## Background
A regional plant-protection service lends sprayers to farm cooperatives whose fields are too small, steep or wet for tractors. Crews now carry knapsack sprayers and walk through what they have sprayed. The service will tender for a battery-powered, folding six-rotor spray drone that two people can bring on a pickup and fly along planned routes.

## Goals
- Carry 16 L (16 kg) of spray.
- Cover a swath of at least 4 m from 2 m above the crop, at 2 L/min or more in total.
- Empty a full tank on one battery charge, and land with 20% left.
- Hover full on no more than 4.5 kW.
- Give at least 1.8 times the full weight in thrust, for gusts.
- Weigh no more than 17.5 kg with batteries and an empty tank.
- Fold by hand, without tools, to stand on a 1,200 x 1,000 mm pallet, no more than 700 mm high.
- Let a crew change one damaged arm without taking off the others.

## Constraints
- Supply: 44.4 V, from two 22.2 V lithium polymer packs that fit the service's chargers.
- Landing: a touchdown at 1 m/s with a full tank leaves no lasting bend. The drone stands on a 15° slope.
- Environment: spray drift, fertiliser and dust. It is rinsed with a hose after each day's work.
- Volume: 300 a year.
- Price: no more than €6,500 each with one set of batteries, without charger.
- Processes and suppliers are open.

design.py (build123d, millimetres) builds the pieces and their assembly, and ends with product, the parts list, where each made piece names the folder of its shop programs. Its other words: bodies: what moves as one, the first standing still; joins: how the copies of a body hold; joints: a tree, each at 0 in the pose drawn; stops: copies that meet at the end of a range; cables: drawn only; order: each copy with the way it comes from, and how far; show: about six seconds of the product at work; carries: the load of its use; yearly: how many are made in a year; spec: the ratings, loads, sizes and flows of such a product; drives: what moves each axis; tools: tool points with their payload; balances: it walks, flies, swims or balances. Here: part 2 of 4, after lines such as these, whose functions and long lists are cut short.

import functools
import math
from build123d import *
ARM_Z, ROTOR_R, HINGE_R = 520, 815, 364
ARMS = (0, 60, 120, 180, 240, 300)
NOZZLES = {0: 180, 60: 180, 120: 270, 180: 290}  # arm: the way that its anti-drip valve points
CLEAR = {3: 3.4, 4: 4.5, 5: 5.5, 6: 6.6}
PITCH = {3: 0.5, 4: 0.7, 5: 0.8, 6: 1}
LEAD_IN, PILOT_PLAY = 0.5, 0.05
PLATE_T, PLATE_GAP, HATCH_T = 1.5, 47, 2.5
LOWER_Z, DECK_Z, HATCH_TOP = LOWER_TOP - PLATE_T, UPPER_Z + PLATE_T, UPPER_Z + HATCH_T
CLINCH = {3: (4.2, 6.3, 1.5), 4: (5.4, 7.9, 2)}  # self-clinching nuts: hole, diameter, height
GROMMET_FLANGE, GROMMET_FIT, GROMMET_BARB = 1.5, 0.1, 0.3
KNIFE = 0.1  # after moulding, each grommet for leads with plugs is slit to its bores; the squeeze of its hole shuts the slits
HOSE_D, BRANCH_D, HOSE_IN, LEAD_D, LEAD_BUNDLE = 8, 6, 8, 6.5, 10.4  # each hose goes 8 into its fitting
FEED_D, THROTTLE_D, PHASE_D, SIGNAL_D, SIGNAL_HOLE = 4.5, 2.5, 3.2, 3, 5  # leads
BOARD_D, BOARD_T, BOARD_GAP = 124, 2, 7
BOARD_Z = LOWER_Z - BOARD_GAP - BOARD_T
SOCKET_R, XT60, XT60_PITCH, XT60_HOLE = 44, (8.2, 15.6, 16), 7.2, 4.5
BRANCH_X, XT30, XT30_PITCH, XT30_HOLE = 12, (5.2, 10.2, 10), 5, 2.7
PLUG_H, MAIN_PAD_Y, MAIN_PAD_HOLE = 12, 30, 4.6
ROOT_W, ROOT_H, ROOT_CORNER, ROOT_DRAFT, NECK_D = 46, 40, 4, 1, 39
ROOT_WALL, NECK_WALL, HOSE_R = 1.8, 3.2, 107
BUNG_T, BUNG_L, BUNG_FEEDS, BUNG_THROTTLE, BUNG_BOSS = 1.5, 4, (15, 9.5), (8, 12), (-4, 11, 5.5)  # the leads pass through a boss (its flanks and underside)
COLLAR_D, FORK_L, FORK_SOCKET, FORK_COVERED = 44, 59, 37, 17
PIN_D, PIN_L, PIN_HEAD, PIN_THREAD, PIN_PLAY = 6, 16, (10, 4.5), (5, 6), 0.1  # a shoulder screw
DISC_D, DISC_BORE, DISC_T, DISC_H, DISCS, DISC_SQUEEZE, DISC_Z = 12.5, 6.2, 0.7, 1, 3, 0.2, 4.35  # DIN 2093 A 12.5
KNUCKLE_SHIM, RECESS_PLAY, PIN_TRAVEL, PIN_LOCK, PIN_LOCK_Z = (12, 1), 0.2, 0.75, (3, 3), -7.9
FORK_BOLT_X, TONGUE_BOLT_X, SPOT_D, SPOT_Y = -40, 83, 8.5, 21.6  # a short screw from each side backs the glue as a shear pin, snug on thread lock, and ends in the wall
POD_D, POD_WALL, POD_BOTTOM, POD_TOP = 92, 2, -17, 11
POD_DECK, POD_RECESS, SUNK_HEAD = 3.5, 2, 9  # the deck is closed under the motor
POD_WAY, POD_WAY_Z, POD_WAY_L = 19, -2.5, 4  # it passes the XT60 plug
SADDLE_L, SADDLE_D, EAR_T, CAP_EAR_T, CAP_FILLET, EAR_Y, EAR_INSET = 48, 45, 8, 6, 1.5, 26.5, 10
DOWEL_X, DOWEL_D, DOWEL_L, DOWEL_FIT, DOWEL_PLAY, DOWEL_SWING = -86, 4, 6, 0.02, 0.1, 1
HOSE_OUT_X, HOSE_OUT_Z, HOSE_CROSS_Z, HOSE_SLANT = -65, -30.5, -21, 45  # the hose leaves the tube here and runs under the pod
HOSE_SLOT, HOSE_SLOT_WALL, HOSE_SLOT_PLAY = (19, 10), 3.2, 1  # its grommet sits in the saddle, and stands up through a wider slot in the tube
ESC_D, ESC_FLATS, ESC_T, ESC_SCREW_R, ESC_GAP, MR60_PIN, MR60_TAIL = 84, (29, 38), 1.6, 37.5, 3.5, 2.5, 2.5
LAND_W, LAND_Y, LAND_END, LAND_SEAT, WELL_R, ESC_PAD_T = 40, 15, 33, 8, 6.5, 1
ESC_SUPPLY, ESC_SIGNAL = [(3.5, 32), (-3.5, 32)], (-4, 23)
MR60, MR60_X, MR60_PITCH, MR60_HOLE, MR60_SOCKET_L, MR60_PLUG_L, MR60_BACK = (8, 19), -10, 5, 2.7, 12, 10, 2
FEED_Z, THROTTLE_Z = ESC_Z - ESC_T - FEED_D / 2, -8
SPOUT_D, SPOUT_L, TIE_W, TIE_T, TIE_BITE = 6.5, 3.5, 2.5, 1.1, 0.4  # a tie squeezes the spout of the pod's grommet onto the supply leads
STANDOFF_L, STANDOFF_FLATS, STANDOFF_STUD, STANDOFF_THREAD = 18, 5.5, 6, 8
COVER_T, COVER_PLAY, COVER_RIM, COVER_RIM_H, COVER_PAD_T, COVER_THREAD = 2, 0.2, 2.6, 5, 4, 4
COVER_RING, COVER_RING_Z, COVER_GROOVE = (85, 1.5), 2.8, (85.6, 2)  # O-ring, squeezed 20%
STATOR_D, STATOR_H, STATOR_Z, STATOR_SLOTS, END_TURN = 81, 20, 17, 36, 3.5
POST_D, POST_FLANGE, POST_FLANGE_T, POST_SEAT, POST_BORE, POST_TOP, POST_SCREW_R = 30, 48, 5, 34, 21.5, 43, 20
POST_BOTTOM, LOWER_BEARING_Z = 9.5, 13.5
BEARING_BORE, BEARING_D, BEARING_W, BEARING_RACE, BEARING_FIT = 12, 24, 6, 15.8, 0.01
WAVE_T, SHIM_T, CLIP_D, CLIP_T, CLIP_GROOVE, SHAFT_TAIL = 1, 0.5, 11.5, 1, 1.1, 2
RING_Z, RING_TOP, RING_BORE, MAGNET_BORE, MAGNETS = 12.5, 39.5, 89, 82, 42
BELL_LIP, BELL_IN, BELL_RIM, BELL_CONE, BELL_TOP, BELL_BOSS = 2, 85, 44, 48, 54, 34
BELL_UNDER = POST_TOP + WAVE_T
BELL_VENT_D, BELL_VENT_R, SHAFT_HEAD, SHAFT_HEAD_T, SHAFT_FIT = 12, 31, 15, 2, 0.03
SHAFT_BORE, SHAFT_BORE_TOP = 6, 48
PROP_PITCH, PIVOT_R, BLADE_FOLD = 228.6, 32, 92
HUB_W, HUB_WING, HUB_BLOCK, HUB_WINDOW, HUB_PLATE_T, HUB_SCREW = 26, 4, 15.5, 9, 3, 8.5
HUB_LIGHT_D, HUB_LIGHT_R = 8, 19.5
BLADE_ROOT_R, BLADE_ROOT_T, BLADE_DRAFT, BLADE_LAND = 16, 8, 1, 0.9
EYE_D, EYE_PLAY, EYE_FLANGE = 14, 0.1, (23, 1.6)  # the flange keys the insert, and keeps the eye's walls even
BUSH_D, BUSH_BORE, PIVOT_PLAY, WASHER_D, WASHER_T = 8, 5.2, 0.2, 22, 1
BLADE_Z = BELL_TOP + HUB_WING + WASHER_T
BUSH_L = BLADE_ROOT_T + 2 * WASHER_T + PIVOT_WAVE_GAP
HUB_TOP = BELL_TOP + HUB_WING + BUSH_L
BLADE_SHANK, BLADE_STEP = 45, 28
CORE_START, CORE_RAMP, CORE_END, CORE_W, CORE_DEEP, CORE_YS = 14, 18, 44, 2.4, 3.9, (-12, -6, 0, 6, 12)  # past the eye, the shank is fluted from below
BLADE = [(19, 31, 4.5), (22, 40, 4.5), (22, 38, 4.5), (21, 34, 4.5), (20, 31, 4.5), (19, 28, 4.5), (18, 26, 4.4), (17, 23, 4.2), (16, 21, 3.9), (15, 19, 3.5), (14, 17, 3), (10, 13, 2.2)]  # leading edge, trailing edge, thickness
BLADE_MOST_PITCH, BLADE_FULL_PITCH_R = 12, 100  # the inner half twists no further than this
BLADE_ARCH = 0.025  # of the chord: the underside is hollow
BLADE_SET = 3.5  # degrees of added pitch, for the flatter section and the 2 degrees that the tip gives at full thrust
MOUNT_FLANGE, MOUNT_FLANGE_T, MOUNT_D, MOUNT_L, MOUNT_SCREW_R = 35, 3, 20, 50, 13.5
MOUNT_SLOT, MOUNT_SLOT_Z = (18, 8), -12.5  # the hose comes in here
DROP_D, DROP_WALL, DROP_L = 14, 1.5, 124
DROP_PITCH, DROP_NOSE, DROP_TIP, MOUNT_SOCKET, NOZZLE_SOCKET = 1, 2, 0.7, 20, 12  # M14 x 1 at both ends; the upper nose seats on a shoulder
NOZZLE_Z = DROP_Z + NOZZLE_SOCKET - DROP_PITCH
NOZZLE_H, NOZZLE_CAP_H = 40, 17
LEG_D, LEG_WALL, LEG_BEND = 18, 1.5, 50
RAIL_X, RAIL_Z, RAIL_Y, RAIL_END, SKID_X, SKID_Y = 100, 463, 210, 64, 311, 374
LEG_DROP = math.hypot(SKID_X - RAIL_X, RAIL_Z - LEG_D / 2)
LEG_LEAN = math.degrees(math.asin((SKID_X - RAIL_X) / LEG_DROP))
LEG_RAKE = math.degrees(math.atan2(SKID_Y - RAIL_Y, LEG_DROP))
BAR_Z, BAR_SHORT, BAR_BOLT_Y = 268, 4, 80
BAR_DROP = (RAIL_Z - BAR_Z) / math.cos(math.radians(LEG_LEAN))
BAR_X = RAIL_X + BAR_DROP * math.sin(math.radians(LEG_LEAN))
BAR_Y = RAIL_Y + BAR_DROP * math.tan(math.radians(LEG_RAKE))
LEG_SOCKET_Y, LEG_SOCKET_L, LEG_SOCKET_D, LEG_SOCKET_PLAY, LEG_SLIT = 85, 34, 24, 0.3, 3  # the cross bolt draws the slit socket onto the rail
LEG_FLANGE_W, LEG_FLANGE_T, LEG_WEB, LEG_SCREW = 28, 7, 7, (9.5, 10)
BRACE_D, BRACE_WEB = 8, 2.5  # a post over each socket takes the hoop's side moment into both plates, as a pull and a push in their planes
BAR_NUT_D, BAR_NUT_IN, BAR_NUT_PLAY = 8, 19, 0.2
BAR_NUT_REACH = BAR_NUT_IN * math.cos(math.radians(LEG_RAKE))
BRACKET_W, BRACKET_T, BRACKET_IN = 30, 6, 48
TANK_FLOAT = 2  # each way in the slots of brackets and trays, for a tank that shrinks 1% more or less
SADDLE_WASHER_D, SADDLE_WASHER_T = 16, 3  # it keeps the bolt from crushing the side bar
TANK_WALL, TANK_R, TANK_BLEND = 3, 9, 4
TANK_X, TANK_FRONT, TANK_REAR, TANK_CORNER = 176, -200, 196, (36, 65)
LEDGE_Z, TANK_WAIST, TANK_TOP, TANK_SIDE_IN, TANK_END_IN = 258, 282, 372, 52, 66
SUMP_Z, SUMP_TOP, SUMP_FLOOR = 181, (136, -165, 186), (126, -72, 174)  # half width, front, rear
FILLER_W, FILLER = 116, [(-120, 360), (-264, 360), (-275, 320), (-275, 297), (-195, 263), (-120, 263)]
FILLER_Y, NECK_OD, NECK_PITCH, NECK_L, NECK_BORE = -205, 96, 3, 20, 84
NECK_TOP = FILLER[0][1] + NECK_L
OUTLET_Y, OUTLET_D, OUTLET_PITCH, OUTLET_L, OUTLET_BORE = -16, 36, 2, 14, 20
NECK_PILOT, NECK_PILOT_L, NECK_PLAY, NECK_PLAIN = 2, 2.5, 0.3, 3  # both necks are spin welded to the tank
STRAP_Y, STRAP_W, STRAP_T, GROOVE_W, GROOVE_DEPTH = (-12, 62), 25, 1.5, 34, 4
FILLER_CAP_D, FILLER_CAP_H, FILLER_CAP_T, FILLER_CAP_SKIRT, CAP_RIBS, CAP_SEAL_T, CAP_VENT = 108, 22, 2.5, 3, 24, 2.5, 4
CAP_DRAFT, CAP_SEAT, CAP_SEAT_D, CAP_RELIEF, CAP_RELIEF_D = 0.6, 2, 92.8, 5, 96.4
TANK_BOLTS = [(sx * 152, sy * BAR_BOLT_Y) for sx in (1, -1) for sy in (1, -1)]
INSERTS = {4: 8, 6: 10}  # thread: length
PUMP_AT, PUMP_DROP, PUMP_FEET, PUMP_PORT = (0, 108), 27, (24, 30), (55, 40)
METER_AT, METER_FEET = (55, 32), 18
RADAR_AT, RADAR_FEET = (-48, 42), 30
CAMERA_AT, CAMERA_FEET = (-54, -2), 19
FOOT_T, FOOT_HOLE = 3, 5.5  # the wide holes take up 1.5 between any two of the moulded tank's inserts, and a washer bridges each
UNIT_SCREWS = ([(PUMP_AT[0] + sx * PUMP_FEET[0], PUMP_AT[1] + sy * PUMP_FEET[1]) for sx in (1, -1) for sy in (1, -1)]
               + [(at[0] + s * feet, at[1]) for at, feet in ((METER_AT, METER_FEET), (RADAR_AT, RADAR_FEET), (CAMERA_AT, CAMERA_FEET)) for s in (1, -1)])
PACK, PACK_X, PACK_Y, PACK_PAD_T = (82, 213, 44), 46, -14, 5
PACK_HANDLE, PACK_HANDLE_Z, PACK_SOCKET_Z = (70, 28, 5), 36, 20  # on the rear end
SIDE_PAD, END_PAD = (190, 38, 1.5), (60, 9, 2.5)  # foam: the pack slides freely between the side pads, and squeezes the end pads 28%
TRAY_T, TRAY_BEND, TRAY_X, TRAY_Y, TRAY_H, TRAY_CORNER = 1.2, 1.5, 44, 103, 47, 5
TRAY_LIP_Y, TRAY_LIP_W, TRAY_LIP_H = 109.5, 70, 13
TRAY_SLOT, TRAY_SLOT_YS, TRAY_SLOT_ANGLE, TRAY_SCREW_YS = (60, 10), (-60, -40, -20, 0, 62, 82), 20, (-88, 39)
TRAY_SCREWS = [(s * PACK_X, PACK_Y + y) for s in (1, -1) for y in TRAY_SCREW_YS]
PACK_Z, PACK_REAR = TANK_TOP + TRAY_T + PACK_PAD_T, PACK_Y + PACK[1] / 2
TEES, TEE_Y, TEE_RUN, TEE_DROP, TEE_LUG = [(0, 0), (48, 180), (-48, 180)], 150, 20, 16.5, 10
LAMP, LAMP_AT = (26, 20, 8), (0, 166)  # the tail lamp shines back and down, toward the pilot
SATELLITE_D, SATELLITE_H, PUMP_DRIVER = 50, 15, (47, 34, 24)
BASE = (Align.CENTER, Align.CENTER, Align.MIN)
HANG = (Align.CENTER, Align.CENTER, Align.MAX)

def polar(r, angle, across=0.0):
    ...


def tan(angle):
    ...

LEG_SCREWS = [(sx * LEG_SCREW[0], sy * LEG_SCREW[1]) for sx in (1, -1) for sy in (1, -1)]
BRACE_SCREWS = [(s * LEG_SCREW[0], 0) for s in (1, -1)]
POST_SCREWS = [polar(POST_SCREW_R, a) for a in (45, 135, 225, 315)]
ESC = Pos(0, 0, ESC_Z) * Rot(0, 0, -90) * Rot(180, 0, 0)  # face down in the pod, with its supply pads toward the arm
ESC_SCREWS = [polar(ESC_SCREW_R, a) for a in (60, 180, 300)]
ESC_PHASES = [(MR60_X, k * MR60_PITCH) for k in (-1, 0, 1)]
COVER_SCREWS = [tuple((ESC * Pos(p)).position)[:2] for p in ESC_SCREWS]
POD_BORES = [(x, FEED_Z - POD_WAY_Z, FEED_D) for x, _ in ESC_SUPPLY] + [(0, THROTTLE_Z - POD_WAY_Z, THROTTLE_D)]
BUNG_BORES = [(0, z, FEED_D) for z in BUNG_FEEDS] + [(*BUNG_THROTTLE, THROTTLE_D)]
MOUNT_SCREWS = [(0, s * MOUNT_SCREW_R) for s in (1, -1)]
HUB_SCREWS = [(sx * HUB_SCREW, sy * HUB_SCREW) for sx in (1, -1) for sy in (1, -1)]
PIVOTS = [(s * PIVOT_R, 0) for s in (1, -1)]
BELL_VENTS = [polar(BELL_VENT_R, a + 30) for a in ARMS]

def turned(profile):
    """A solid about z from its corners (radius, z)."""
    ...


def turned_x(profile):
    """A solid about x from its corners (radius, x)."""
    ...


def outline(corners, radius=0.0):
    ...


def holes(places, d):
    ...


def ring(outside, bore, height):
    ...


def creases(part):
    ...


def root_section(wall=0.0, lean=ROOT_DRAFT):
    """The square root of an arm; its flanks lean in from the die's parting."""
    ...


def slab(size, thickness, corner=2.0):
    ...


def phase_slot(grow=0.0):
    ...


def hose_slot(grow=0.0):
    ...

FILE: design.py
def cover_profiles():
    """The outside from the pad, and the dish from its rim; z = 0 is the underside."""
    r, pad = (POD_D - COVER_PLAY) / 2 - POD_WALL, MOUNT_FLANGE / 2
    outside = [(pad - LEAD_IN, -COVER_PAD_T), (pad, LEAD_IN - COVER_PAD_T), (pad, 0), (r - LEAD_IN, 0), (r, LEAD_IN), (r, COVER_RIM_H - LEAD_IN), (r - LEAD_IN, COVER_RIM_H)]
    return outside, [(r - COVER_RIM, COVER_RIM_H), (r - COVER_RIM, COVER_T), (0, COVER_T)]


def make_pod_cover():
    """The holes for a drop mount are blind."""
    outside, dish = cover_profiles()
    with BuildPart() as cover:
        add(turned([(0, -COVER_PAD_T), *outside, *dish]))
        with Locations((0, 0, COVER_RING_Z - COVER_GROOVE[1] / 2)):
            add(ring(POD_D, *COVER_GROOVE), mode=Mode.SUBTRACT)
        extrude(holes(COVER_SCREWS, CLEAR[3]), COVER_T, mode=Mode.SUBTRACT)
        with Locations(*[(x, y, -COVER_PAD_T) for x, y in MOUNT_SCREWS]):
            Cylinder(1.5, COVER_THREAD, align=BASE, mode=Mode.SUBTRACT)
            Cylinder((3 - PITCH[3]) / 2, COVER_THREAD + 0.8, align=BASE, mode=Mode.SUBTRACT)
    return cover.part


def esc_outline():
    with BuildSketch() as sketch:
        Circle(ESC_D / 2)
        with Locations(ESC_FLATS):
            Rectangle(ESC_D, ESC_D, align=Align.MAX, mode=Mode.INTERSECT)
    return sketch.sketch


def make_motor_controller():
    with BuildPart() as board:
        with BuildSketch():
            add(esc_outline())
            add(holes(ESC_SCREWS, 3.2), mode=Mode.SUBTRACT)
            add(holes(ESC_PHASES, MR60_HOLE), mode=Mode.SUBTRACT)
        extrude(amount=ESC_T)
    return board.part


def make_thermal_pad():
    """As it has spread between the land and the board."""
    with BuildPart() as pad:
        with BuildSketch():
            with Locations((0, LAND_Y)):
                Rectangle(LAND_W, LAND_END - LAND_Y, align=(Align.CENTER, Align.MIN))
            add(holes(POST_SCREWS, 2 * WELL_R), mode=Mode.SUBTRACT)
        extrude(amount=ESC_PAD_T)
    return pad.part


def make_phase_socket():
    """Its pins are angled, and pass through the board."""
    with BuildPart() as part:
        add(socket((*MR60, MR60_SOCKET_L)))
        with BuildSketch(Plane.YZ.offset(MR60[0] / 2 - 1)):
            add(holes([(y, MR60_BACK) for _, y in ESC_PHASES], MR60_PIN))
        extrude(amount=1 + ESC_T + MR60_TAIL)
    return part.part


def stopper(section, wall, bores):
    """A grommet that closes on each lead; z = 0 is the face that its flange bears on. section(grow) is the hole that it fills."""
    with BuildPart() as part:
        extrude(section(1), -GROMMET_FLANGE)
        extrude(section(GROMMET_FIT), wall)
        loft([Pos(0, 0, wall) * section(GROMMET_BARB), Pos(0, 0, wall + 1) * section(0)], ruled=True)
        for x, y, d in bores:
            extrude(holes([(x, y)], d), wall + 2, both=True, mode=Mode.SUBTRACT)
    return part.part


def slit(blank, cuts):
    """Each cut runs from a bore (x, y) to the edge, at an angle."""
    with BuildPart() as part:
        add(blank)
        with Locations(*[Pos(x, y) * Rot(0, 0, angle) for x, y, angle in cuts]):
            Box(ROOT_W, KNIFE, ROOT_W, align=(Align.MIN, Align.CENTER, Align.CENTER), mode=Mode.SUBTRACT)
    return part.part


def phase_grommet_blank():
    return stopper(phase_slot, POD_DECK, [(y, 0, PHASE_D) for _, y in ESC_PHASES])


def make_phase_grommet():
    return slit(phase_grommet_blank(), [(y, 0, 90) for _, y in ESC_PHASES])


def pod_grommet_blank():
    """Its y is upright in the pod."""
    with BuildPart() as part:
        add(stopper(lambda grow: holes([(0, 0)], POD_WAY + 2 * grow), POD_WAY_L, POD_BORES))
        with BuildSketch(Plane.XY.offset(POD_WAY_L + 1)):
            with Locations((0, FEED_Z - POD_WAY_Z)):
                SlotCenterToCenter(2 * ESC_SUPPLY[0][0], SPOUT_D)
            add(holes([bore[:2] for bore in POD_BORES[:2]], FEED_D), mode=Mode.SUBTRACT)
        extrude(amount=SPOUT_L)
    return part.part


def make_pod_grommet():
    return slit(pod_grommet_blank(), [(x, y, math.degrees(math.atan2(y, x))) for x, y, _ in POD_BORES])


def make_saddle_grommet():
    """The hose passes it at a slant; under a front arm, which has none, it is the tube's drain."""
    with BuildPart() as part:
        add(stopper(hose_slot, HOSE_SLOT_WALL, []))
        with Locations(Pos(0, 0, SADDLE_D / 2 + HOSE_CROSS_Z) * Rot(0, -HOSE_SLANT, 0)):
            Cylinder(BRANCH_D / 2, HOSE_SLOT[0], mode=Mode.SUBTRACT)
    return part.part


def arm_bung_blank():
    """A cup that is pushed into the root of an arm; z = 0 is the arm's end, and y is upright."""
    left, right, under = BUNG_BOSS
    with BuildPart() as bung:
        extrude(root_section(ROOT_WALL / 3), -BUNG_T)
        extrude(root_section(ROOT_WALL - GROMMET_BARB), BUNG_L - 1)
        loft([Pos(0, 0, BUNG_L - 1) * root_section(ROOT_WALL - GROMMET_BARB), Pos(0, 0, BUNG_L) * root_section(ROOT_WALL + GROMMET_BARB)], ruled=True)
        with BuildSketch():
            RectangleRounded(ROOT_W - 2 * (ROOT_WALL + BUNG_T), ROOT_H - 2 * (ROOT_WALL + BUNG_T), ROOT_CORNER / 2)
            with Locations((left, under)):
                RectangleRounded(right - left, ROOT_H, ROOT_CORNER / 2, align=Align.MIN, mode=Mode.SUBTRACT)
        extrude(amount=BUNG_L, mode=Mode.SUBTRACT)
        for x, y, d in BUNG_BORES:
            extrude(holes([(x, y)], d), BUNG_L, both=True, mode=Mode.SUBTRACT)
    return bung.part


def make_arm_bung():
    return slit(arm_bung_blank(), [(x, y, 90) for x, y, _ in BUNG_BORES[1:]])


def post_profiles():
    r, seat, bore, flange = (POST_D - PILOT_PLAY) / 2, (BEARING_D - BEARING_FIT) / 2, POST_BORE / 2, POD_TOP + POST_FLANGE_T
    outside = [(r - LEAD_IN, POST_TOP), (r, POST_TOP - LEAD_IN), (r, STATOR_Z), (POST_SEAT / 2, STATOR_Z), (POST_SEAT / 2, flange), (POST_FLANGE / 2, flange),
               (POST_FLANGE / 2, POD_TOP), (r, POD_TOP), (r, POST_BOTTOM + LEAD_IN), (r - LEAD_IN, POST_BOTTOM)]
    inside = [(seat + LEAD_IN, POST_TOP), (seat, POST_TOP - LEAD_IN), (seat, POST_TOP - BEARING_W), (bore, POST_TOP - BEARING_W),
              (bore, LOWER_BEARING_Z + BEARING_W), (seat, LOWER_BEARING_Z + BEARING_W), (seat, POST_BOTTOM + LEAD_IN), (seat + LEAD_IN, POST_BOTTOM)]
    return outside, inside


def make_stator_post():
    outside, inside = post_profiles()
    with BuildPart() as post:
        add(turned(outside + inside[::-1]))
        extrude(holes(POST_SCREWS, 4), STATOR_Z, mode=Mode.SUBTRACT)
    return post.part


def shaft_profile():
    """From the tail. The head takes the thrust and centres the propeller."""
    r, head, top = BEARING_BORE / 2, SHAFT_HEAD / 2, BELL_TOP + SHAFT_HEAD_T
    groove = LOWER_BEARING_Z - SHIM_T - CLIP_T
    tail = groove - SHAFT_TAIL
    return [(r - LEAD_IN, tail), (r, tail + LEAD_IN), (r, groove), (CLIP_D / 2, groove), (CLIP_D / 2, groove + CLIP_GROOVE), (r, groove + CLIP_GROOVE),
            (r, BELL_TOP), (head, BELL_TOP), (head, top - LEAD_IN), (head - LEAD_IN, top)]


def make_rotor_shaft():
    profile, bore = shaft_profile(), SHAFT_BORE / 2
    return turned([(0, SHAFT_BORE_TOP + bore / tan(59)), (bore, SHAFT_BORE_TOP), (bore, profile[0][1]), *profile, (0, profile[-1][1])])


def bell_profiles():
    """The top from the boss outward, and the underside from the lip inward."""
    r, lip, bore = POD_D / 2, (RING_BORE - 0.1) / 2, (BEARING_BORE - SHAFT_FIT) / 2
    top = [(BELL_BOSS / 2 - 1, BELL_TOP), (BELL_BOSS / 2, BELL_TOP - 1), (BELL_BOSS / 2, BELL_CONE), (r - 2, BELL_RIM), (r, BELL_RIM - 2)]
    rim = [(r, RING_TOP), (lip, RING_TOP), (lip, RING_TOP - BELL_LIP + 0.3), (lip - 0.3, RING_TOP - BELL_LIP)]
    under = [(BELL_IN / 2, RING_TOP - BELL_LIP), (BELL_IN / 2, BELL_RIM - 2.5), (BELL_BOSS / 2 + 7, BELL_UNDER), (bore, BELL_UNDER)]
    mouth = [(bore, BELL_TOP - LEAD_IN), (bore + LEAD_IN, BELL_TOP)]
    return top, rim, under, mouth


def make_bell():
    with BuildPart() as bell:
        add(turned(sum(bell_profiles(), [])))
        extrude(holes(BELL_VENTS, BELL_VENT_D) + holes(HUB_SCREWS, 4), BELL_TOP, mode=Mode.SUBTRACT)
    return bell.part


# ---- Propellers; the blades lie along x ----

def hub_plan():
    with BuildSketch() as plan:
        SlotCenterToCenter(2 * PIVOT_R, HUB_W)
        Circle((SHAFT_HEAD + PILOT_PLAY) / 2, mode=Mode.SUBTRACT)
        add(holes(HUB_SCREWS, CLEAR[4]), mode=Mode.SUBTRACT)
        add(holes(PIVOTS, BUSH_BORE), mode=Mode.SUBTRACT)
    return plan.sketch


def make_propeller_hub():
    with BuildPart() as hub:
        extrude(hub_plan(), HUB_TOP - BELL_TOP)
        with Locations(*[(s * (HUB_BLOCK + 20), 0, HUB_WING) for s in (1, -1)]):
            Box(40, 40, 20, align=BASE, mode=Mode.SUBTRACT)
        with Locations((0, 0, HUB_WING)):
            Box(HUB_WINDOW, 40, 20, align=BASE, mode=Mode.SUBTRACT)
    return hub.part


def make_hub_plate():
    with BuildPart() as plate:
        extrude(hub_plan(), HUB_PLATE_T)
        extrude(holes([(s * HUB_LIGHT_R, 0) for s in (1, -1)], HUB_LIGHT_D), HUB_PLATE_T, mode=Mode.SUBTRACT)
    return plate.part


def make_pivot_bush():
    """The locknut is tightened on it, so that the wave washer alone sets the blade's friction."""
    r = BUSH_D / 2
    return turned([(BUSH_BORE / 2, 0), (r - 0.3, 0), (r, 0.3), (r, BUSH_L - 0.3), (r - 0.3, BUSH_L), (BUSH_BORE / 2, BUSH_L)])


def blade_chords(hand):
    """At each station: x from the pivot, the feet of the leading and trailing edges (y, z), arch, thickness, height of the edges."""
    chords = [(BLADE_SHANK - PIVOT_R, (hand * BLADE_ROOT_R, 0), (-hand * BLADE_ROOT_R, 0), 0, BLADE_ROOT_T, BLADE_ROOT_T)]
    for k, (lead, trail, thick) in enumerate(BLADE, 1):
        r = BLADE_SHANK + k * BLADE_STEP
        blend = min(1, (r - BLADE_SHANK) / (BLADE_FULL_PITCH_R - BLADE_SHANK))
        slope = min(PROP_PITCH / (math.tau * r) + tan(BLADE_SET), tan(BLADE_MOST_PITCH) * blend)
        z = (BLADE_ROOT_T - thick) / 2 + 1
        chords.append((r - PIVOT_R, (hand * lead, z + lead * slope), (-hand * trail, z - trail * slope), BLADE_ARCH * blend * (lead + trail), thick, BLADE_LAND * (2.5 if k == 1 else 1)))
    return chords


def arched(a, b, arch, crown=0.0):
    """From the leading to the trailing edge; the crown is thickest a third of the way back."""
    shape = ((0, 0, 0), (0.04, 0.2, 1.1), (0.35, 1.65, 1.4), (0.7, 1.2, 0.7), (1, 0, 0))
    return Edge.make_bezier(*[a + (b - a) * along + Vector(0, 0, rise * arch + swell * crown) for along, rise, swell in shape])


def aerofoil(x, lead, trail, arch, thick, land):
    a, b = Vector(x, *lead), Vector(x, *trail)
    inward = Vector(0, math.copysign(land * tan(BLADE_DRAFT), b.Y - a.Y), 0)
    top_a, top_b = a + inward + Vector(0, 0, land), b - inward + Vector(0, 0, land)
    return Wire([Edge.make_line(a, top_a), arched(top_a, top_b, arch, thick - land), Edge.make_line(top_b, b), arched(a, b, arch).reversed()])


def blade_cores():
    """Pockets along the pull, which keep the walls of the shank even; their floors run out, so that they end in no notch."""
    with BuildPart() as cores:
        for y in CORE_YS:
            with BuildSketch(Plane.XY.offset(-1)):
                start = math.sqrt(CORE_START ** 2 - y ** 2)
                SlotCenterPoint(((start + CORE_END) / 2, y), (CORE_END, y), CORE_W)
            extrude(amount=CORE_DEEP + 1, taper=BLADE_DRAFT)
        split(bisect_by=Plane((CORE_RAMP, 0, CORE_DEEP), z_dir=(CORE_DEEP, 0, CORE_END - CORE_RAMP)), keep=Keep.BOTTOM)
    return cores.part


def eye_profile():
    """The outside of the blade's insert, from below."""
    r, flange, middle, half = EYE_D / 2, EYE_FLANGE[0] / 2, BLADE_ROOT_T / 2, EYE_FLANGE[1] / 2
    return [(r, 0), (r, middle - half), (flange, middle - half), (flange, middle + half), (r, middle + half), (r, BLADE_ROOT_T)]


def make_blade_insert():
    bore = (BUSH_D + EYE_PLAY) / 2
    return turned([(bore, LEAD_IN), (bore + LEAD_IN, 0), *eye_profile(), (bore + LEAD_IN, BLADE_ROOT_T), (bore, BLADE_ROOT_T - LEAD_IN)])


def blade(hand):
    """The pivot is the z axis, and the underside of the root z = 0."""
    shank = BLADE_SHANK - PIVOT_R
    with BuildPart() as part:
        for z in (0, BLADE_ROOT_T):
            r = BLADE_ROOT_R - z * tan(BLADE_DRAFT)
            with BuildSketch(Plane.XY.offset(z)):
                with BuildLine():
                    Polyline((0, -r), (shank, -r), (shank, r), (0, r))
                    ThreePointArc((0, r), (-r, 0), (0, -r))
                make_face()
        loft(ruled=True)
        add(Solid.make_loft([aerofoil(*chord) for chord in blade_chords(hand)]))
        add(turned([(0, 0), *eye_profile(), (0, BLADE_ROOT_T)]), mode=Mode.SUBTRACT)
        add(blade_cores(), mode=Mode.SUBTRACT)
    return part.part


def make_blade_ccw():
    return blade(1)


def make_blade_cw():
    return blade(-1)


# ---- Drop tubes ----

def mount_profiles():
    """From the flange's face, z = 0, downward."""
    r, flange, bore = MOUNT_D / 2, MOUNT_FLANGE / 2, DROP_D / 2 - DROP_WALL
    outside = [(flange, 0), (flange, 1 - MOUNT_FLANGE_T), (flange - 1, -MOUNT_FLANGE_T), (r, -MOUNT_FLANGE_T), (r, 8 - MOUNT_L), (r - 1, -MOUNT_L)]
    core, seat = (DROP_D - DROP_PITCH) / 2, MOUNT_SOCKET - MOUNT_L
    floor = seat - DROP_NOSE
    inside = [(bore, 0), (bore, seat), (core, seat), (core, floor), (DROP_D / 2, floor), (DROP_D / 2, -MOUNT_L)]
    return outside, inside


def make_drop_mount():
    outside, inside = mount_profiles()
    with BuildPart() as mount:
        add(turned(outside + inside[::-1]))
        extrude(holes(MOUNT_SCREWS, CLEAR[3]), -MOUNT_FLANGE_T, mode=Mode.SUBTRACT)
        with BuildSketch(Plane.YZ):
            with Locations((0, MOUNT_SLOT_Z)):
                SlotOverall(*MOUNT_SLOT, rotation=90)
        extrude(amount=-MOUNT_D, mode=Mode.SUBTRACT)
    return mount.part


def make_drop_tube():
    r, bore, tip = DROP_D / 2, DROP_D / 2 - DROP_WALL, DROP_TIP
    end = [(bore, 0), (r - tip, 0), (r - tip, DROP_NOSE), (r, DROP_NOSE + tip)]
    return turned(end + [(x, DROP_L - z) for x, z in end[::-1]])


# ---- Legs; x runs along the rail and y up the hoop's slope ----

def bar_joints():
    """About the side bar's middle: each origin is a cross dowel's centre, and z runs along its bolt, toward the leg."""
    return [Pos(s * (BAR_Y - BAR_NUT_IN), 0, 0) * Rot(0, 0, 90 - s * (90 - LEG_RAKE)) * Rot(0, 90, 0) for s in (1, -1)]


def make_hoop():
    with BuildPart() as hoop:
        with BuildLine() as path:
            FilletPolyline((RAIL_END, 0), (RAIL_Y, 0), (SKID_Y, -LEG_DROP), (-SKID_Y, -LEG_DROP), (-RAIL_Y, 0), (-RAIL_END, 0), radius=LEG_BEND)
        with BuildSketch(Plane.YZ.offset(RAIL_END)):
            Circle(LEG_D / 2)
            Circle(LEG_D / 2 - LEG_WALL, mode=Mode.SUBTRACT)
        sweep(path=path.wire())
        with Locations(*[Pos(s * LEG_SOCKET_Y, 0, 0) * Rot(LEG_LEAN, 0, 0) for s in (1, -1)]):
            Cylinder(CLEAR[4] / 2, 2 * LEG_D, mode=Mode.SUBTRACT)
        with Locations(*[Pos(0, -BAR_DROP, 0) * joint * Pos(0, 0, BAR_NUT_REACH) for joint in bar_joints()]):
            Cylinder(CLEAR[5] / 2, 2 * LEG_D, mode=Mode.SUBTRACT)
    return hoop.part


def make_side_bar():
    """Coped to the legs."""
    with BuildPart() as bar:
        add(turned_x([(LEG_D / 2, -BAR_Y), (LEG_D / 2, BAR_Y), (LEG_D / 2 - LEG_WALL, BAR_Y), (LEG_D / 2 - LEG_WALL, -BAR_Y)]))
        for s in (1, -1):
            leg = Pos(s * BAR_Y, 0, 0) * Rot(0, 0, s * LEG_RAKE)
            with Locations(leg * Pos(s * (10 - BAR_SHORT), 0, 0)):
                Box(20, 60, 60, mode=Mode.SUBTRACT)
            with Locations(leg):
                Cylinder(LEG_D / 2, 60, rotation=(90, 0, 0), mode=Mode.SUBTRACT)
        with Locations(*[Pos(s * BAR_BOLT_Y, 0, 0) * Rot(LEG_LEAN - 90, 0, 0) for s in (1, -1)]):
            Cylinder(CLEAR[5] / 2, 2 * LEG_D, mode=Mode.SUBTRACT)
        extrude(holes([joint.position for joint in bar_joints()], BAR_NUT_D + BAR_NUT_PLAY), LEG_D, both=True, mode=Mode.SUBTRACT)
    return bar.part


def leg_socket_section():
    top = LOWER_Z - RAIL_Z
    with BuildSketch() as sketch:
        RectangleRounded(LEG_SOCKET_D, LEG_SOCKET_D, 6)
        Rectangle(LEG_WEB, top, align=(Align.CENTER, Align.MIN))
        with Locations((0, top)):
            Rectangle(LEG_FLANGE_W, LEG_FLANGE_T, align=(Align.CENTER, Align.MAX))
        fillet([v for v in sketch.vertices() if abs(abs(v.X) - LEG_WEB / 2) < 0.01 and v.Y > 0], 2)
        Circle((LEG_D + LEG_SOCKET_PLAY) / 2, mode=Mode.SUBTRACT)
    return sketch.sketch


def make_leg_socket():
    with BuildPart() as socket:
        with BuildSketch(Plane.XZ):
            add(leg_socket_section())
        extrude(amount=LEG_SOCKET_L / 2, both=True)
        with Locations(*[(x, y, LOWER_Z - RAIL_Z) for x, y in LEG_SCREWS + BRACE_SCREWS]):
            Cylinder(2, LEG_FLANGE_T + 1, align=HANG, mode=Mode.SUBTRACT)
        Cylinder(CLEAR[4] / 2, 2 * LEG_SOCKET_D, rotation=(0, 90, 0), mode=Mode.SUBTRACT)
        Box(LEG_SLIT, LEG_SOCKET_L, LEG_SOCKET_D, align=HANG, mode=Mode.SUBTRACT)
    return socket.part


def leg_post_section():
    with BuildSketch() as sketch:
        add(holes(BRACE_SCREWS, BRACE_D))
        Rectangle(2 * LEG_SCREW[0], BRACE_WEB)
        fillet([v for v in sketch.vertices() if abs(abs(v.Y) - BRACE_WEB / 2) < 0.01], 1)
        add(holes(BRACE_SCREWS, CLEAR[4]), mode=Mode.SUBTRACT)
    return sketch.sketch


def make_leg_post():
    with BuildPart() as post:
        extrude(leg_post_section(), PLATE_GAP)
    return post.part


def bracket_section():
    """The origin is the side bar's axis; the tank stands on the tongue, toward -x."""
    top = LEDGE_Z - BAR_Z
    with BuildSketch() as sketch:
        add(outline([(10, -4), (-10, -4), (-14, top), (-BRACKET_IN, top), (-BRACKET_IN, top - BRACKET_T), (7, top - BRACKET_T), (10, top - 2)]))
        Circle(LEG_D / 2, mode=Mode.SUBTRACT)
    return sketch.sketch


def bracket_slots():
    """Along the side bar for its bolt, and across it for the tank's."""
    with BuildSketch() as sketch:
        SlotCenterToCenter(2 * TANK_FLOAT, CLEAR[5], rotation=90)
        with Locations((TANK_BOLTS[0][0] - BAR_X, 0)):
            SlotCenterToCenter(2 * TANK_FLOAT, CLEAR[6])
    return sketch.sketch


def make_tank_bracket():
    with BuildPart() as bracket:
        with BuildSketch(Plane.XZ):
            add(bracket_section())
        extrude(amount=BRACKET_W / 2, both=True)
        extrude(bracket_slots(), -30, mode=Mode.SUBTRACT)
    return bracket.part

# ---- Tank ----

def tank_corners(side_in, end_in):
    x, front, rear = TANK_X - side_in, TANK_FRONT + end_in, TANK_REAR - end_in
    dx, dy = (v * (0.4 if side_in else 1) for v in TANK_CORNER)
    return [(x, front + dy), (x, rear - dy), (x - dx, rear), (dx - x, rear), (-x, rear - dy), (-x, front + dy), (dx - x, front), (x - dx, front)]


def tank_blocks():
    """Barrel, sump and filler, each convex, and sunk well into one another."""
    with BuildPart() as barrel:
        for z, inset in ((LEDGE_Z, (0, 0)), (TANK_WAIST, (0, 0)), (TANK_TOP, (TANK_SIDE_IN, TANK_END_IN))):
            with BuildSketch(Plane.XY.offset(z)):
                add(outline(tank_corners(*inset)))
        loft(ruled=True)
    with BuildPart() as sump:
        for z, (x, front, rear) in ((SUMP_Z, SUMP_FLOOR), (LEDGE_Z + 10, SUMP_TOP), (TANK_WAIST + 8, (SUMP_TOP[0] - 10, SUMP_TOP[1] + 10, SUMP_TOP[2] - 10))):
            with BuildSketch(Plane.XY.offset(z)):
                add(outline([(x, front), (x, rear), (-x, rear), (-x, front)]))
        loft(ruled=True)
    with BuildPart() as filler:
        with BuildSketch(Plane.YZ):
            add(outline(FILLER))
        extrude(amount=FILLER_W / 2, both=True)
    return barrel.part, sump.part, filler.part


def softened(block, sink):
    with BuildPart() as part:
        add(block)
        if sink:
            offset(amount=-sink, kind=Kind.INTERSECTION)
        fillet(part.edges(), TANK_R - sink)
    return part.part


def insert_seats():
    """Place, thread and way in of each brass insert."""
    return ([((x, y, LEDGE_Z), 6, 1) for x, y in TANK_BOLTS] + [((x, y, TANK_TOP), 4, -1) for x, y in TRAY_SCREWS] + [((x, y, SUMP_Z), 4, 1) for x, y in UNIT_SCREWS])


@functools.cache
def tank_body(sink=0.0):
    """The tank as moulded, before it is opened; with sink, the room in it."""
    with BuildPart() as tank:
        add([softened(block, sink) for block in tank_blocks()])
        fillet(creases(tank.part), TANK_BLEND + sink)
        with BuildSketch(Plane.YZ):
            with Locations(*[(y, TANK_TOP - GROOVE_DEPTH - sink) for y in STRAP_Y]):
                Trapezoid(GROOVE_W + sink + 20, 10, 45, rotation=180, align=(Align.CENTER, Align.MAX))
        extrude(amount=TANK_X, both=True, mode=Mode.SUBTRACT)
        for (x, y, z), d, way in insert_seats():
            r, deep = (d + 1) / 2 + sink, INSERTS[d] + 2 + sink
            with Locations(Pos(x, y, z) * Rot(90 - 90 * way, 0, 0)):
                add(turned([(0, 0), (r, 0), (r, deep - 0.7 * sink), (r - 0.7 * sink, deep), (0, deep)] if sink else [(0, 0), (r, 0), (r, deep), (0, deep)]), mode=Mode.SUBTRACT)
    return tank.part


def make_tank():
    with BuildPart() as tank:
        add(tank_body())
        add(tank_body(TANK_WALL), mode=Mode.SUBTRACT)
        for y, z, bore in ((FILLER_Y, NECK_TOP - NECK_L, NECK_BORE), (OUTLET_Y, SUMP_Z, OUTLET_BORE)):
            with Locations((0, y, z)):
                Cylinder(bore / 2 + NECK_PILOT, 10, mode=Mode.SUBTRACT)
    return tank.part


def neck_profile(d, bore, length):
    """The outside, from the mouth; z = 0 is the tank's face."""
    r, pilot = d / 2, (bore - NECK_PLAY) / 2 + NECK_PILOT
    return [(r - 1.5, length), (r, length - 1.5), (r, 0), (pilot, 0), (pilot, LEAD_IN - NECK_PILOT_L), (pilot - LEAD_IN, -NECK_PILOT_L)]


def tank_neck(d, bore, length):
    return turned([(bore / 2, length), *neck_profile(d, bore, length), (bore / 2, -NECK_PILOT_L)])


def make_filler_neck():
    return tank_neck(NECK_OD, NECK_BORE, NECK_L)


def make_outlet_neck():
    return tank_neck(OUTLET_D, OUTLET_BORE, OUTLET_L)


def filler_cap_body():
    """z = 0 is the top; the skirt hangs from it."""
    r, skirt = FILLER_CAP_D / 2, NECK_OD / 2 + FILLER_CAP_SKIRT
    with BuildPart() as cap:
        add(turned([(0, 0), (skirt - 1.5, 0), (skirt - 0.4, -1.2), (skirt, -FILLER_CAP_H), (0, -FILLER_CAP_H)]))
        with BuildSketch(Plane.XY.offset(-FILLER_CAP_H)):
            with PolarLocations(skirt - 1, CAP_RIBS):
                RectangleRounded(2 * (r - skirt + 1), 3, 1.2)
        extrude(amount=FILLER_CAP_H - 1.5, taper=1)
    return cap.part


def make_filler_cap():
    with BuildPart() as cap:
        add(filler_cap_body())
        with Locations((0, 0, -FILLER_CAP_T)):
            Cylinder(CAP_SEAT_D / 2, CAP_SEAT, align=HANG, mode=Mode.SUBTRACT)
        with Locations((0, 0, -FILLER_CAP_T - CAP_SEAT)):
            Cylinder(NECK_OD / 2, FILLER_CAP_H, align=HANG, mode=Mode.SUBTRACT)
            Cylinder(CAP_RELIEF_D / 2, CAP_RELIEF, align=HANG, mode=Mode.SUBTRACT)
        Cylinder(CAP_VENT / 2, 10, mode=Mode.SUBTRACT)
    return cap.part


def make_cap_seal():
    """Drawn free; the cap squeezes it."""
    return ring(CAP_SEAT_D + 0.6, NECK_BORE - 2, CAP_SEAL_T + 0.5)


# ---- Battery tray ----

def tray_cutouts():
    with BuildSketch() as sketch:
        with Locations(*[(0, y) for y in TRAY_SLOT_YS]):
            SlotOverall(*TRAY_SLOT, rotation=TRAY_SLOT_ANGLE)
        add(holes([(0, TRAY_SCREW_YS[1])], CLEAR[4]))
        with Locations((0, TRAY_SCREW_YS[0])):
            SlotCenterToCenter(2 * TANK_FLOAT, CLEAR[4], rotation=90)
    return sketch.sketch


def channel(half, height):
    """The section of a sheet that is bent up at both sides."""
    with BuildSketch() as sketch:
        for inset, mode in ((0, Mode.ADD), (TRAY_T, Mode.SUBTRACT)):
            with Locations((0, inset)):
                RectangleRounded(2 * (half - inset), 3 * height, TRAY_BEND + TRAY_T - inset, align=(Align.CENTER, Align.MIN), mode=mode)
        Rectangle(3 * half, 2 * height, mode=Mode.INTERSECT)
    return sketch.sketch


def make_battery_tray():
    with BuildPart() as tray:
        extrude(Plane.XZ * channel(TRAY_X, TRAY_H), TRAY_Y, both=True)
        fillet(tray.edges().filter_by(Axis.X).group_by(Axis.Z)[-1], TRAY_CORNER)
        extrude(Plane.YZ * channel(TRAY_LIP_Y, TRAY_LIP_H), TRAY_LIP_W / 2, both=True)
        fillet([e for e in tray.edges().filter_by(Axis.Y) if abs(e.center().Z - TRAY_LIP_H) < 0.01], TRAY_CORNER)
        extrude(tray_cutouts(), TRAY_T, mode=Mode.SUBTRACT)
    return tray.part


def make_side_pad():
    return slab(SIDE_PAD[:2], SIDE_PAD[2])


def make_end_pad():
    return slab(END_PAD[:2], END_PAD[2])


def make_battery_pad():
    with BuildPart() as part:
        add(slab((PACK[0] - 2, 2 * TRAY_Y), PACK_PAD_T, 8))
        extrude(holes([(0, y) for y in TRAY_SCREW_YS], 12), PACK_PAD_T, mode=Mode.SUBTRACT)
    return part.part


# ---- Standard parts ----

HEADS = {"ISO4762": {3: (5.5, 3), 4: (7, 4), 5: (8.5, 5), 6: (10, 6)}, "ISO7380": {3: (5.7, 1.65), 4: (7.6, 2.2), 5: (9.5, 2.75), 6: (10.5, 3.3)}, "ISO10642": {4: (8.96, 2.48)}}
LOCKNUTS = {4: (7, 3.2, 5), 5: (8, 4.7, 6.2)}  # across flats, height of the hexagon, height


@functools.cache
def screw(name):
    standard, size = name.split()
    d, length = (float(v) for v in size.lstrip("M").split("x"))
    head, height = HEADS[standard][d]
    r, tip = head / 2, 0.12 * d
    crown = [(r, 0.9 * height), (0.9 * r, height)] if standard == "ISO4762" else [(r, 0.15 * height), (0.9 * r, 0.4 * height), (0.42 * r, height)]
    top, head = (0, [(d / 2, -height), (r, 0)]) if standard == "ISO10642" else (height, [(d / 2, 0), (r, 0), *crown])
    with BuildPart() as part:
        add(turned([(0, -length), (d / 2 - tip, -length), (d / 2, tip - length), *head, (0, top)]))
        with BuildSketch(Plane.XY.offset(top)):
            RegularPolygon((0.46 if standard == "ISO4762" else 0.36) * d, 6)
        extrude(amount=-0.55 * height, mode=Mode.SUBTRACT)
    return part.part


def locknut(d):
    flats, hexagon, height = LOCKNUTS[d]
    with BuildPart() as nut:
        with BuildSketch():
            RegularPolygon(flats / 2, 6, major_radius=False)
        extrude(amount=hexagon)
        Cylinder(0.46 * flats, height, align=BASE)
        Cylinder(d / 2, height, align=BASE, mode=Mode.SUBTRACT)
    return nut.part


def clinch_nut(d):
    shank, body, height = CLINCH[d]
    return turned([(d / 2, -0.9), (shank / 2, -0.9), (shank / 2, 0), (body / 2, 0), (body / 2, height), (d / 2, height)])


def hexagon(flats, bore, height):
    with BuildPart() as part:
        with BuildSketch():
            RegularPolygon(flats / 2, 6, major_radius=False)
            Circle(bore / 2, mode=Mode.SUBTRACT)
        extrude(amount=height)
    return part.part


def make_cover_standoff():
    """z = 0 is the shoulder at its stud, which points to -z."""
    with BuildPart() as part:
        add(hexagon(STANDOFF_FLATS, 3, STANDOFF_L))
        Cylinder(1.5, STANDOFF_L - STANDOFF_THREAD, align=BASE)
        Cylinder(1.5, STANDOFF_STUD, align=HANG)
    return part.part


def insert(d):
    return turned([(d / 2, 0), (d / 2 + 0.5, 0), (d / 2 + 0.5, -INSERTS[d]), (d / 2, -INSERTS[d])])


def make_hinge_pin():
    """z = 0 is the underside of its head."""
    (head, height), (d, length) = PIN_HEAD, PIN_THREAD
    with BuildPart() as pin:
        add(turned([(0, -PIN_L - length), (d / 2 - 0.6, -PIN_L - length), (d / 2, 0.6 - PIN_L - length), (d / 2, -PIN_L), (PIN_D / 2, -PIN_L), (PIN_D / 2, 0),
                    (head / 2, 0), (head / 2, height - 0.4), (head / 2 - 0.4, height), (0, height)]))
        with BuildSketch(Plane.XY.offset(height)):
            RegularPolygon(1.5, 6, major_radius=False)
        extrude(amount=-2.5, mode=Mode.SUBTRACT)
    return pin.part


def make_pin_lock():
    """A set screw; z = 0 is its top face."""
    d, length = PIN_LOCK
    with BuildPart() as part:
        add(turned([(0, -length), (d / 2 - 0.35, -length), (d / 2, 0.35 - length), (d / 2, 0), (0, 0)]))
        with BuildSketch():
            RegularPolygon(d / 4, 6, major_radius=False)
        extrude(amount=-1.2, mode=Mode.SUBTRACT)
    return part.part


def make_knuckle_spring():
    """Drawn free."""
    return turned([(DISC_BORE / 2, DISC_H - DISC_T), (DISC_D / 2, 0), (DISC_D / 2, DISC_T), (DISC_BORE / 2, DISC_H)])


def make_pod_dowel():
    r = DOWEL_D / 2
    return turned([(0, 0), (r - 0.4, 0), (r, 0.4), (r, DOWEL_L - 0.4), (r - 0.4, DOWEL_L), (0, DOWEL_L)])


def o_ring(bore, cord):
    return Torus((bore + cord) / 2, cord / 2)


def make_inner_ring():
    return ring(BEARING_RACE, BEARING_BORE, BEARING_W)


def make_outer_ring():
    return ring(BEARING_D, BEARING_RACE + 0.2, BEARING_W)


def make_snap_ring():
    with BuildPart() as clip:
        with BuildSketch():
            Circle(7.6)
            add(holes([(7.2, 2.4), (7.2, -2.4)], 3.6))
            add(holes([(7.4, 2.4), (7.4, -2.4)], 1.7), mode=Mode.SUBTRACT)
            Circle(CLIP_D / 2, mode=Mode.SUBTRACT)
            Rectangle(10, 1.6, align=(Align.MIN, Align.CENTER), mode=Mode.SUBTRACT)
        extrude(amount=CLIP_T)
    return clip.part


# ---- Bought units ----

def make_stator():
    """Wound and varnished, on a hub with six round holes."""
    yoke, tip = 27, STATOR_D / 2
    with BuildPart() as stator:
        with BuildSketch():
            Circle(yoke + 1)
            Circle(POST_D / 2, mode=Mode.SUBTRACT)
            with PolarLocations(21, 6):
                Circle(3.5, mode=Mode.SUBTRACT)
        extrude(amount=STATOR_H)
        with Locations((0, 0, STATOR_H / 2)):
            with PolarLocations(yoke, STATOR_SLOTS):
                Box(tip - yoke - 0.1, 4.2, STATOR_H + 2 * END_TURN, align=(Align.MIN, Align.CENTER, Align.CENTER))
    return stator.part


def make_magnet_ring():
    height = RING_TOP - RING_Z
    with BuildPart() as rotor:
        add(ring(POD_D, RING_BORE, height))
        with Locations((0, 0, STATOR_Z - RING_Z)):
            with PolarLocations(MAGNET_BORE / 2, MAGNETS):
                Box((RING_BORE - MAGNET_BORE) / 2 + 0.5, 5, STATOR_H, align=(Align.MIN, Align.CENTER, Align.MIN))
    return rotor.part


def make_nozzle_body():
    """The top takes the drop tube, and the hose in a push-in collet; the anti-drip valve points along x."""
    with BuildPart() as body:
        add(turned([(3, -NOZZLE_H - 8), (8, -NOZZLE_H - 8), (8, -NOZZLE_H), (10, -NOZZLE_H), (10, 0), (DROP_D / 2, 0), (DROP_D / 2, -NOZZLE_SOCKET), (3, -NOZZLE_SOCKET)]))
        with Locations((0, 0, -21)):
            add(turned_x([(0, 4), (8, 4), (8, 13), (16, 14), (16, 25), (13, 27), (9, 27), (9, 25), (6, 25), (6, 33), (0, 33)]))
    return body.part


def make_nozzle_cap():
    """Bayonet cap with its strainer and flat-fan tip."""
    with BuildPart() as cap:
        add(turned([(8, 0), (13, 0), (13, -NOZZLE_CAP_H + 4), (6, -NOZZLE_CAP_H + 3), (4, -NOZZLE_CAP_H), (0.6, -NOZZLE_CAP_H), (0.6, -8), (8, -8)]))
        with Locations((0, 14, -1), (0, -14, -1)):
            Box(4, 6, 11, align=HANG)
    return cap.part


def grommet(hole, bore, wall, brim=1.5):
    """z = 0 is the face that its flange bears on; its barb springs out behind the wall."""
    r = hole / 2
    return turned([(bore / 2, -GROMMET_FLANGE), (r + brim, -GROMMET_FLANGE), (r + brim, 0), (r + GROMMET_FIT, 0), (r + GROMMET_FIT, wall), (r + GROMMET_BARB, wall), (r, wall + 1), (bore / 2, wall + 1)])


def make_saddle_washer():
    """The origin is on the axis of its tube, which lies along y."""
    with BuildPart() as washer:
        with Locations((0, 0, LEG_D / 2 + SADDLE_WASHER_T)):
            Cylinder(SADDLE_WASHER_D / 2, SADDLE_WASHER_T + 4, align=HANG)
        Cylinder(LEG_D / 2, 2 * LEG_D, rotation=(90, 0, 0), mode=Mode.SUBTRACT)
        Cylinder(CLEAR[5] / 2, 2 * LEG_D, mode=Mode.SUBTRACT)
    return washer.part


def make_cross_dowel():
    """It lies along x, with its thread along z."""
    r, end = BAR_NUT_D / 2, LEG_D / 2
    with BuildPart() as dowel:
        add(turned_x([(0, -end), (r - LEAD_IN, -end), (r, LEAD_IN - end), (r, end - LEAD_IN), (r - LEAD_IN, end), (0, end)]))
        Cylinder(2.5, LEG_D, mode=Mode.SUBTRACT)
        with Locations((-end, 0, 0)):
            Box(3, 1, LEG_D, mode=Mode.SUBTRACT)
    return dowel.part


def case(size, corner=3.0):
    with BuildPart() as box:
        with BuildSketch():
            RectangleRounded(size[0], size[1], corner)
        extrude(amount=size[2])
        chamfer(box.edges().group_by(Axis.Z)[-1], min(1, corner / 2))
    return box.part


def make_satellite_unit():
    r = SATELLITE_D / 2
    return turned([(0, 0), (r, 0), (r, SATELLITE_H - 5), (r - 6, SATELLITE_H), (0, SATELLITE_H)])


def keyed(size, grow=0.0):
    """The outline of an XT plug, with two corners cut for polarity."""
    x, y = size[0] / 2 + grow, size[1] / 2 + grow
    return outline([(x, -y), (x, y - x * 0.6), (x * 0.4, y), (-x * 0.4, y), (-x, y - x * 0.6), (-x, -y)])


def socket(size):
    with BuildPart() as part:
        extrude(keyed(size), size[2])
        with BuildSketch(Plane.XY.offset(size[2] / 2)):
            add(keyed(size, -0.8))
        extrude(amount=size[2], mode=Mode.SUBTRACT)
    return part.part


def plug(size, length=None):
    """z = 0 is the mouth of its socket."""
    with BuildPart() as part:
        extrude(keyed(size), length or PLUG_H * size[2] / XT60[2])
        extrude(keyed(size, -0.8), -size[2] / 2)
    return part.part


def make_battery_pack():
    with BuildPart() as pack:
        add(case(PACK, 4))
        with BuildSketch(Plane.XY.offset(PACK_HANDLE_Z)):
            with Locations((0, PACK[1] / 2)):
                RectangleRounded(PACK_HANDLE[0], 2 * PACK_HANDLE[1], 10)
                RectangleRounded(PACK_HANDLE[0] - 2 * PACK_HANDLE[2], 2 * (PACK_HANDLE[1] - PACK_HANDLE[2]), 5, mode=Mode.SUBTRACT)
        extrude(amount=PACK_HANDLE[2])
    return pack.part


def make_status_lamp():
    """Its lead leaves by a well in its back."""
    with BuildPart() as lamp:
        add(case(LAMP))
        Cylinder(SIGNAL_HOLE / 2 + 1.5, 2, align=BASE, mode=Mode.SUBTRACT)
    return lamp.part


def make_cable_tie():
    with BuildPart() as tie:
        with BuildSketch():
            SlotCenterToCenter(2 * ESC_SUPPLY[0][0], SPOUT_D - TIE_BITE + 2 * TIE_T)
            SlotCenterToCenter(2 * ESC_SUPPLY[0][0], SPOUT_D - TIE_BITE, mode=Mode.SUBTRACT)
        extrude(amount=TIE_W)
    return tie.part


def feet(places, width):
    """A foot plate that hangs from z = 0."""
    with BuildPart() as plate:
        with BuildSketch():
            xs, ys = zip(*places)
            RectangleRounded(max(xs) - min(xs) + 11, max(max(ys) - min(ys) + 11, width), 4)
            add(holes(places, FOOT_HOLE), mode=Mode.SUBTRACT)
        extrude(amount=-FOOT_T)
    return plate.part


def union(reach, root):
    """A barb for 8 mm hose with its union nut done up; along x."""
    floor = reach - HOSE_IN
    return turned_x([(2.5, root), (4, root), (4, floor - 2), (6.5, floor - 2), (6.5, reach), (HOSE_D / 2, reach), (HOSE_D / 2, floor), (2.5, floor)])


def make_pump():
    """Motor and head along x, under a foot plate."""
    with BuildPart() as pump:
        add(feet([(sx * PUMP_FEET[0], sy * PUMP_FEET[1]) for sx in (1, -1) for sy in (1, -1)], 0))
        Box(36, 20, 10, align=HANG)
        with Locations((0, 0, -PUMP_DROP)):
            add(turned_x([(0, -58), (19, -58), (21, -56), (21, 20), (0, 20)]))
        with BuildSketch(Plane.YZ.offset(20)):
            with Locations((0, -PUMP_DROP - 2)):
                RectangleRounded(46, 50, 9)
        extrude(amount=44)
        with Locations(*[Pos(PUMP_PORT[0], 0, -PUMP_DROP) * Rot(0, 0, a) for a in (90, -90)]):
            add(union(PUMP_PORT[1], 20))
        with Locations(*[(64, y, z - PUMP_DROP - 2) for y, z in ((0, -20), (18, -8), (-18, -8), (17, 19), (-17, 19))]):
            Cylinder(2.7, 4, rotation=(0, 90, 0))
        with Locations((0, 0, -PUMP_DROP)):
            add(turned_x([(0, -58), (2.55, -58), (2.55, -46), (14, -46), (14, 10), (2.55, 10), (2.55, 24), (10, 24), (10, 36), (0, 36)]), mode=Mode.SUBTRACT)
    return pump.part


def make_pump_rotor():
    """Armature, shaft and the eccentric that works the diaphragm."""
    with BuildPart() as rotor:
        add(turned_x([(0, -57), (2.5, -57), (2.5, -45), (13.5, -45), (13.5, 9.9), (2.5, 9.9), (2.5, 35), (0, 35)]))
        with Locations((30, 0, 1.5)):
            Cylinder(7, 8, rotation=(0, 90, 0))
    return rotor.part


def make_flowmeter():
    with BuildPart() as meter:
        add(feet([(METER_FEET, 0), (-METER_FEET, 0)], 24))
        Box(24, 24, PUMP_DROP + 9, align=HANG)
        with Locations(*[Pos(0, 0, -PUMP_DROP) * Rot(0, 0, a) for a in (90, -90)]):
            add(union(24, 11))
    return meter.part


def make_radar():
    with BuildPart() as radar:
        add(feet([(RADAR_FEET, 0), (-RADAR_FEET, 0)], 20))
        add(case((48, 56, 18), 6), rotation=(180, 0, 0))
    return radar.part


def make_camera():
    with BuildPart() as camera:
        add(feet([(CAMERA_FEET, 0), (-CAMERA_FEET, 0)], 14))
        add(case((26, 22, 25)), rotation=(180, 0, 0))
        with Locations((0, -11, -15)):
            Cylinder(7, 14, rotation=(90, 0, 0))
    return camera.part


def make_outlet_filter():
    """Screw cap with a gasket, a mesh thimble and an elbow; z = 0 is the end of the tank's spigot."""
    r, drop = OUTLET_D / 2, PUMP_DROP - OUTLET_L
    with BuildPart() as cap:
        add(turned([(0, -drop - 6), (7, -drop - 6), (7, -4), (r + 3, -4), (r + 3, 10), (r, 10), (r, 0), (8, 0), (8, 26), (0, 26)]))
        with Locations((0, 0, -drop)):
            add(union(24, 5))
            Cylinder(2, 8, rotation=(0, 90, 0), align=BASE, mode=Mode.SUBTRACT)
        with Locations((0, 0, -drop - 2)):
            Cylinder(4, 60, align=BASE, mode=Mode.SUBTRACT)
        with Locations((0, 0, 20)):
            Cylinder(3.5, 30, rotation=(90, 0, 0), mode=Mode.SUBTRACT)
    return cap.part


def make_hose_tee():
    """It hangs from its lug at z = 0; the run lies along x and the stem points along y."""
    with BuildPart() as tee:
        with Locations((0, 0, -TEE_DROP)):
            Cylinder(6.5, 2 * TEE_RUN, rotation=(0, 90, 0))
            Cylinder(6, TEE_RUN, rotation=(-90, 0, 0), align=BASE)
        with BuildSketch():
            with Locations((0, -TEE_LUG / 2 - 1)):
                SlotCenterToCenter(TEE_LUG - 2, 8, rotation=90)
            add(holes([(0, -TEE_LUG)], CLEAR[3]), mode=Mode.SUBTRACT)
        extrude(amount=-4)
        Box(10, 8, TEE_DROP, align=HANG)
        with Locations((0, 0, -TEE_DROP)):
            Cylinder(3.2, 2 * TEE_RUN, rotation=(0, 90, 0), mode=Mode.SUBTRACT)
            Cylinder(3, TEE_RUN, rotation=(-90, 0, 0), align=BASE, mode=Mode.SUBTRACT)
        with Locations(*[Pos(*polar(TEE_RUN, a), -TEE_DROP) * Rot(0, 0, a) for a in (0, 90, 180)]):
            Cylinder(HOSE_D / 2, 2 * HOSE_IN, rotation=(0, 90, 0), mode=Mode.SUBTRACT)
    return tee.part


def strap_section(grow):
    top, x = PACK_Z + PACK[2] - TANK_TOP, PACK[0] / 2
    with BuildSketch() as sketch:
        add(outline([(TRAY_X, 0), (TRAY_X, TRAY_H), (x, top), (-x, top), (-TRAY_X, TRAY_H), (-TRAY_X, 0)]))
        if grow:
            offset(amount=grow)
    return sketch.sketch


def make_battery_strap():
    with BuildPart() as strap:
        with BuildSketch(Plane.XZ):
            add(strap_section(STRAP_T))
            add(strap_section(0), mode=Mode.SUBTRACT)
        extrude(amount=STRAP_W / 2, both=True)
    return strap.part


# ---- Places ----

FLIP, TO_X = Rot(180, 0, 0), Rot(0, 90, 0)  # z turned to -z and to +x
ROOTS = [Rot(0, 0, a) * Pos(0, 0, ARM_Z) for a in ARMS]
HINGES = [root * Pos(HINGE_R, 0, 0) for root in ROOTS]
PODS = [root * Pos(ROTOR_R, 0, 0) for root in ROOTS]
PROPS = [pod * Rot(0, 0, 90) for pod in PODS]
BLADE_PLACES = [[prop * Rot(0, 0, a) * Pos(PIVOT_R, 0, BLADE_Z) for a in (0, 180)] for prop in PROPS]
SPRAY_PODS = [pod for pod, a in zip(PODS, ARMS) if a in NOZZLES]
BOARDS = [pod * ESC for pod in PODS]
NOZZLE_PLACES = [Pos(*polar(ROTOR_R, a), ARM_Z + NOZZLE_Z) * Rot(0, 0, turn) for a, turn in NOZZLES.items()]
ALONG_ARM = Rot(0, 0, 90) * Rot(90, 0, 0)  # z turned to +x, and y upright
PHASE_SOCKETS = [board * Pos(MR60_X - MR60_BACK, 0, ESC_T + MR60[0] / 2) * TO_X for board in BOARDS]
SLEEVES = [hinge * Pos(-FORK_COVERED, 0, 0) * TO_X for hinge in HINGES]
SIDES = [Rot(0, 0, a) for a in (0, 180)]
HOOPS = [side * Pos(RAIL_X, 0, RAIL_Z) * Rot(0, 0, 90) * Rot(90 - LEG_LEAN, 0, 0) for side in SIDES]
BRACKETS = [side * Pos(BAR_X, s * BAR_BOLT_Y, BAR_Z) for side in SIDES for s in (1, -1)]
BAR_NUTS = [hoop * Pos(0, -BAR_DROP, 0) * joint for hoop in HOOPS for joint in bar_joints()]
BAR_BOLTS = [nut * Pos(0, 0, BAR_NUT_REACH) for nut in BAR_NUTS]
BRACKET_BOTTOM = LEDGE_Z - BAR_Z - BRACKET_T
RAIL_BOLTS = [side * Pos(RAIL_X, s * LEG_SOCKET_Y, RAIL_Z) for side in SIDES for s in (1, -1)]
CROSS_BOLTS = [[hinge * Pos(x, 0, 0) * Rot(turn, 0, 0) for hinge in HINGES for turn in (90, -90)] for x in (FORK_BOLT_X, TONGUE_BOLT_X)]
MOTOR_SOCKETS = [Rot(0, 0, a) * Pos(SOCKET_R, 0, BOARD_Z + BOARD_T) for a in ARMS]
BRANCH_SOCKETS = [Pos(s * BRANCH_X, 0, BOARD_Z + BOARD_T) for s in (1, -1)]
BEARINGS = [pod * Pos(0, 0, z) for pod in PODS for z in (POST_TOP - BEARING_W, LOWER_BEARING_Z)]
TRAYS = [Pos(s * PACK_X, PACK_Y, TANK_TOP) for s in (1, -1)]
PACK_SOCKETS = [Pos(s * PACK_X, PACK_REAR, PACK_Z + PACK_SOCKET_Z) * Rot(-90, 0, 0) * Rot(0, 0, 90) for s in (1, -1)]
SIDE_PADS = [tray * side * Pos(0, TRAY_X - TRAY_T, TRAY_H - 2 - SIDE_PAD[1] / 2) * Rot(90, 0, 0) for tray in TRAYS for side in (Rot(0, 0, 90), Rot(0, 0, -90))]
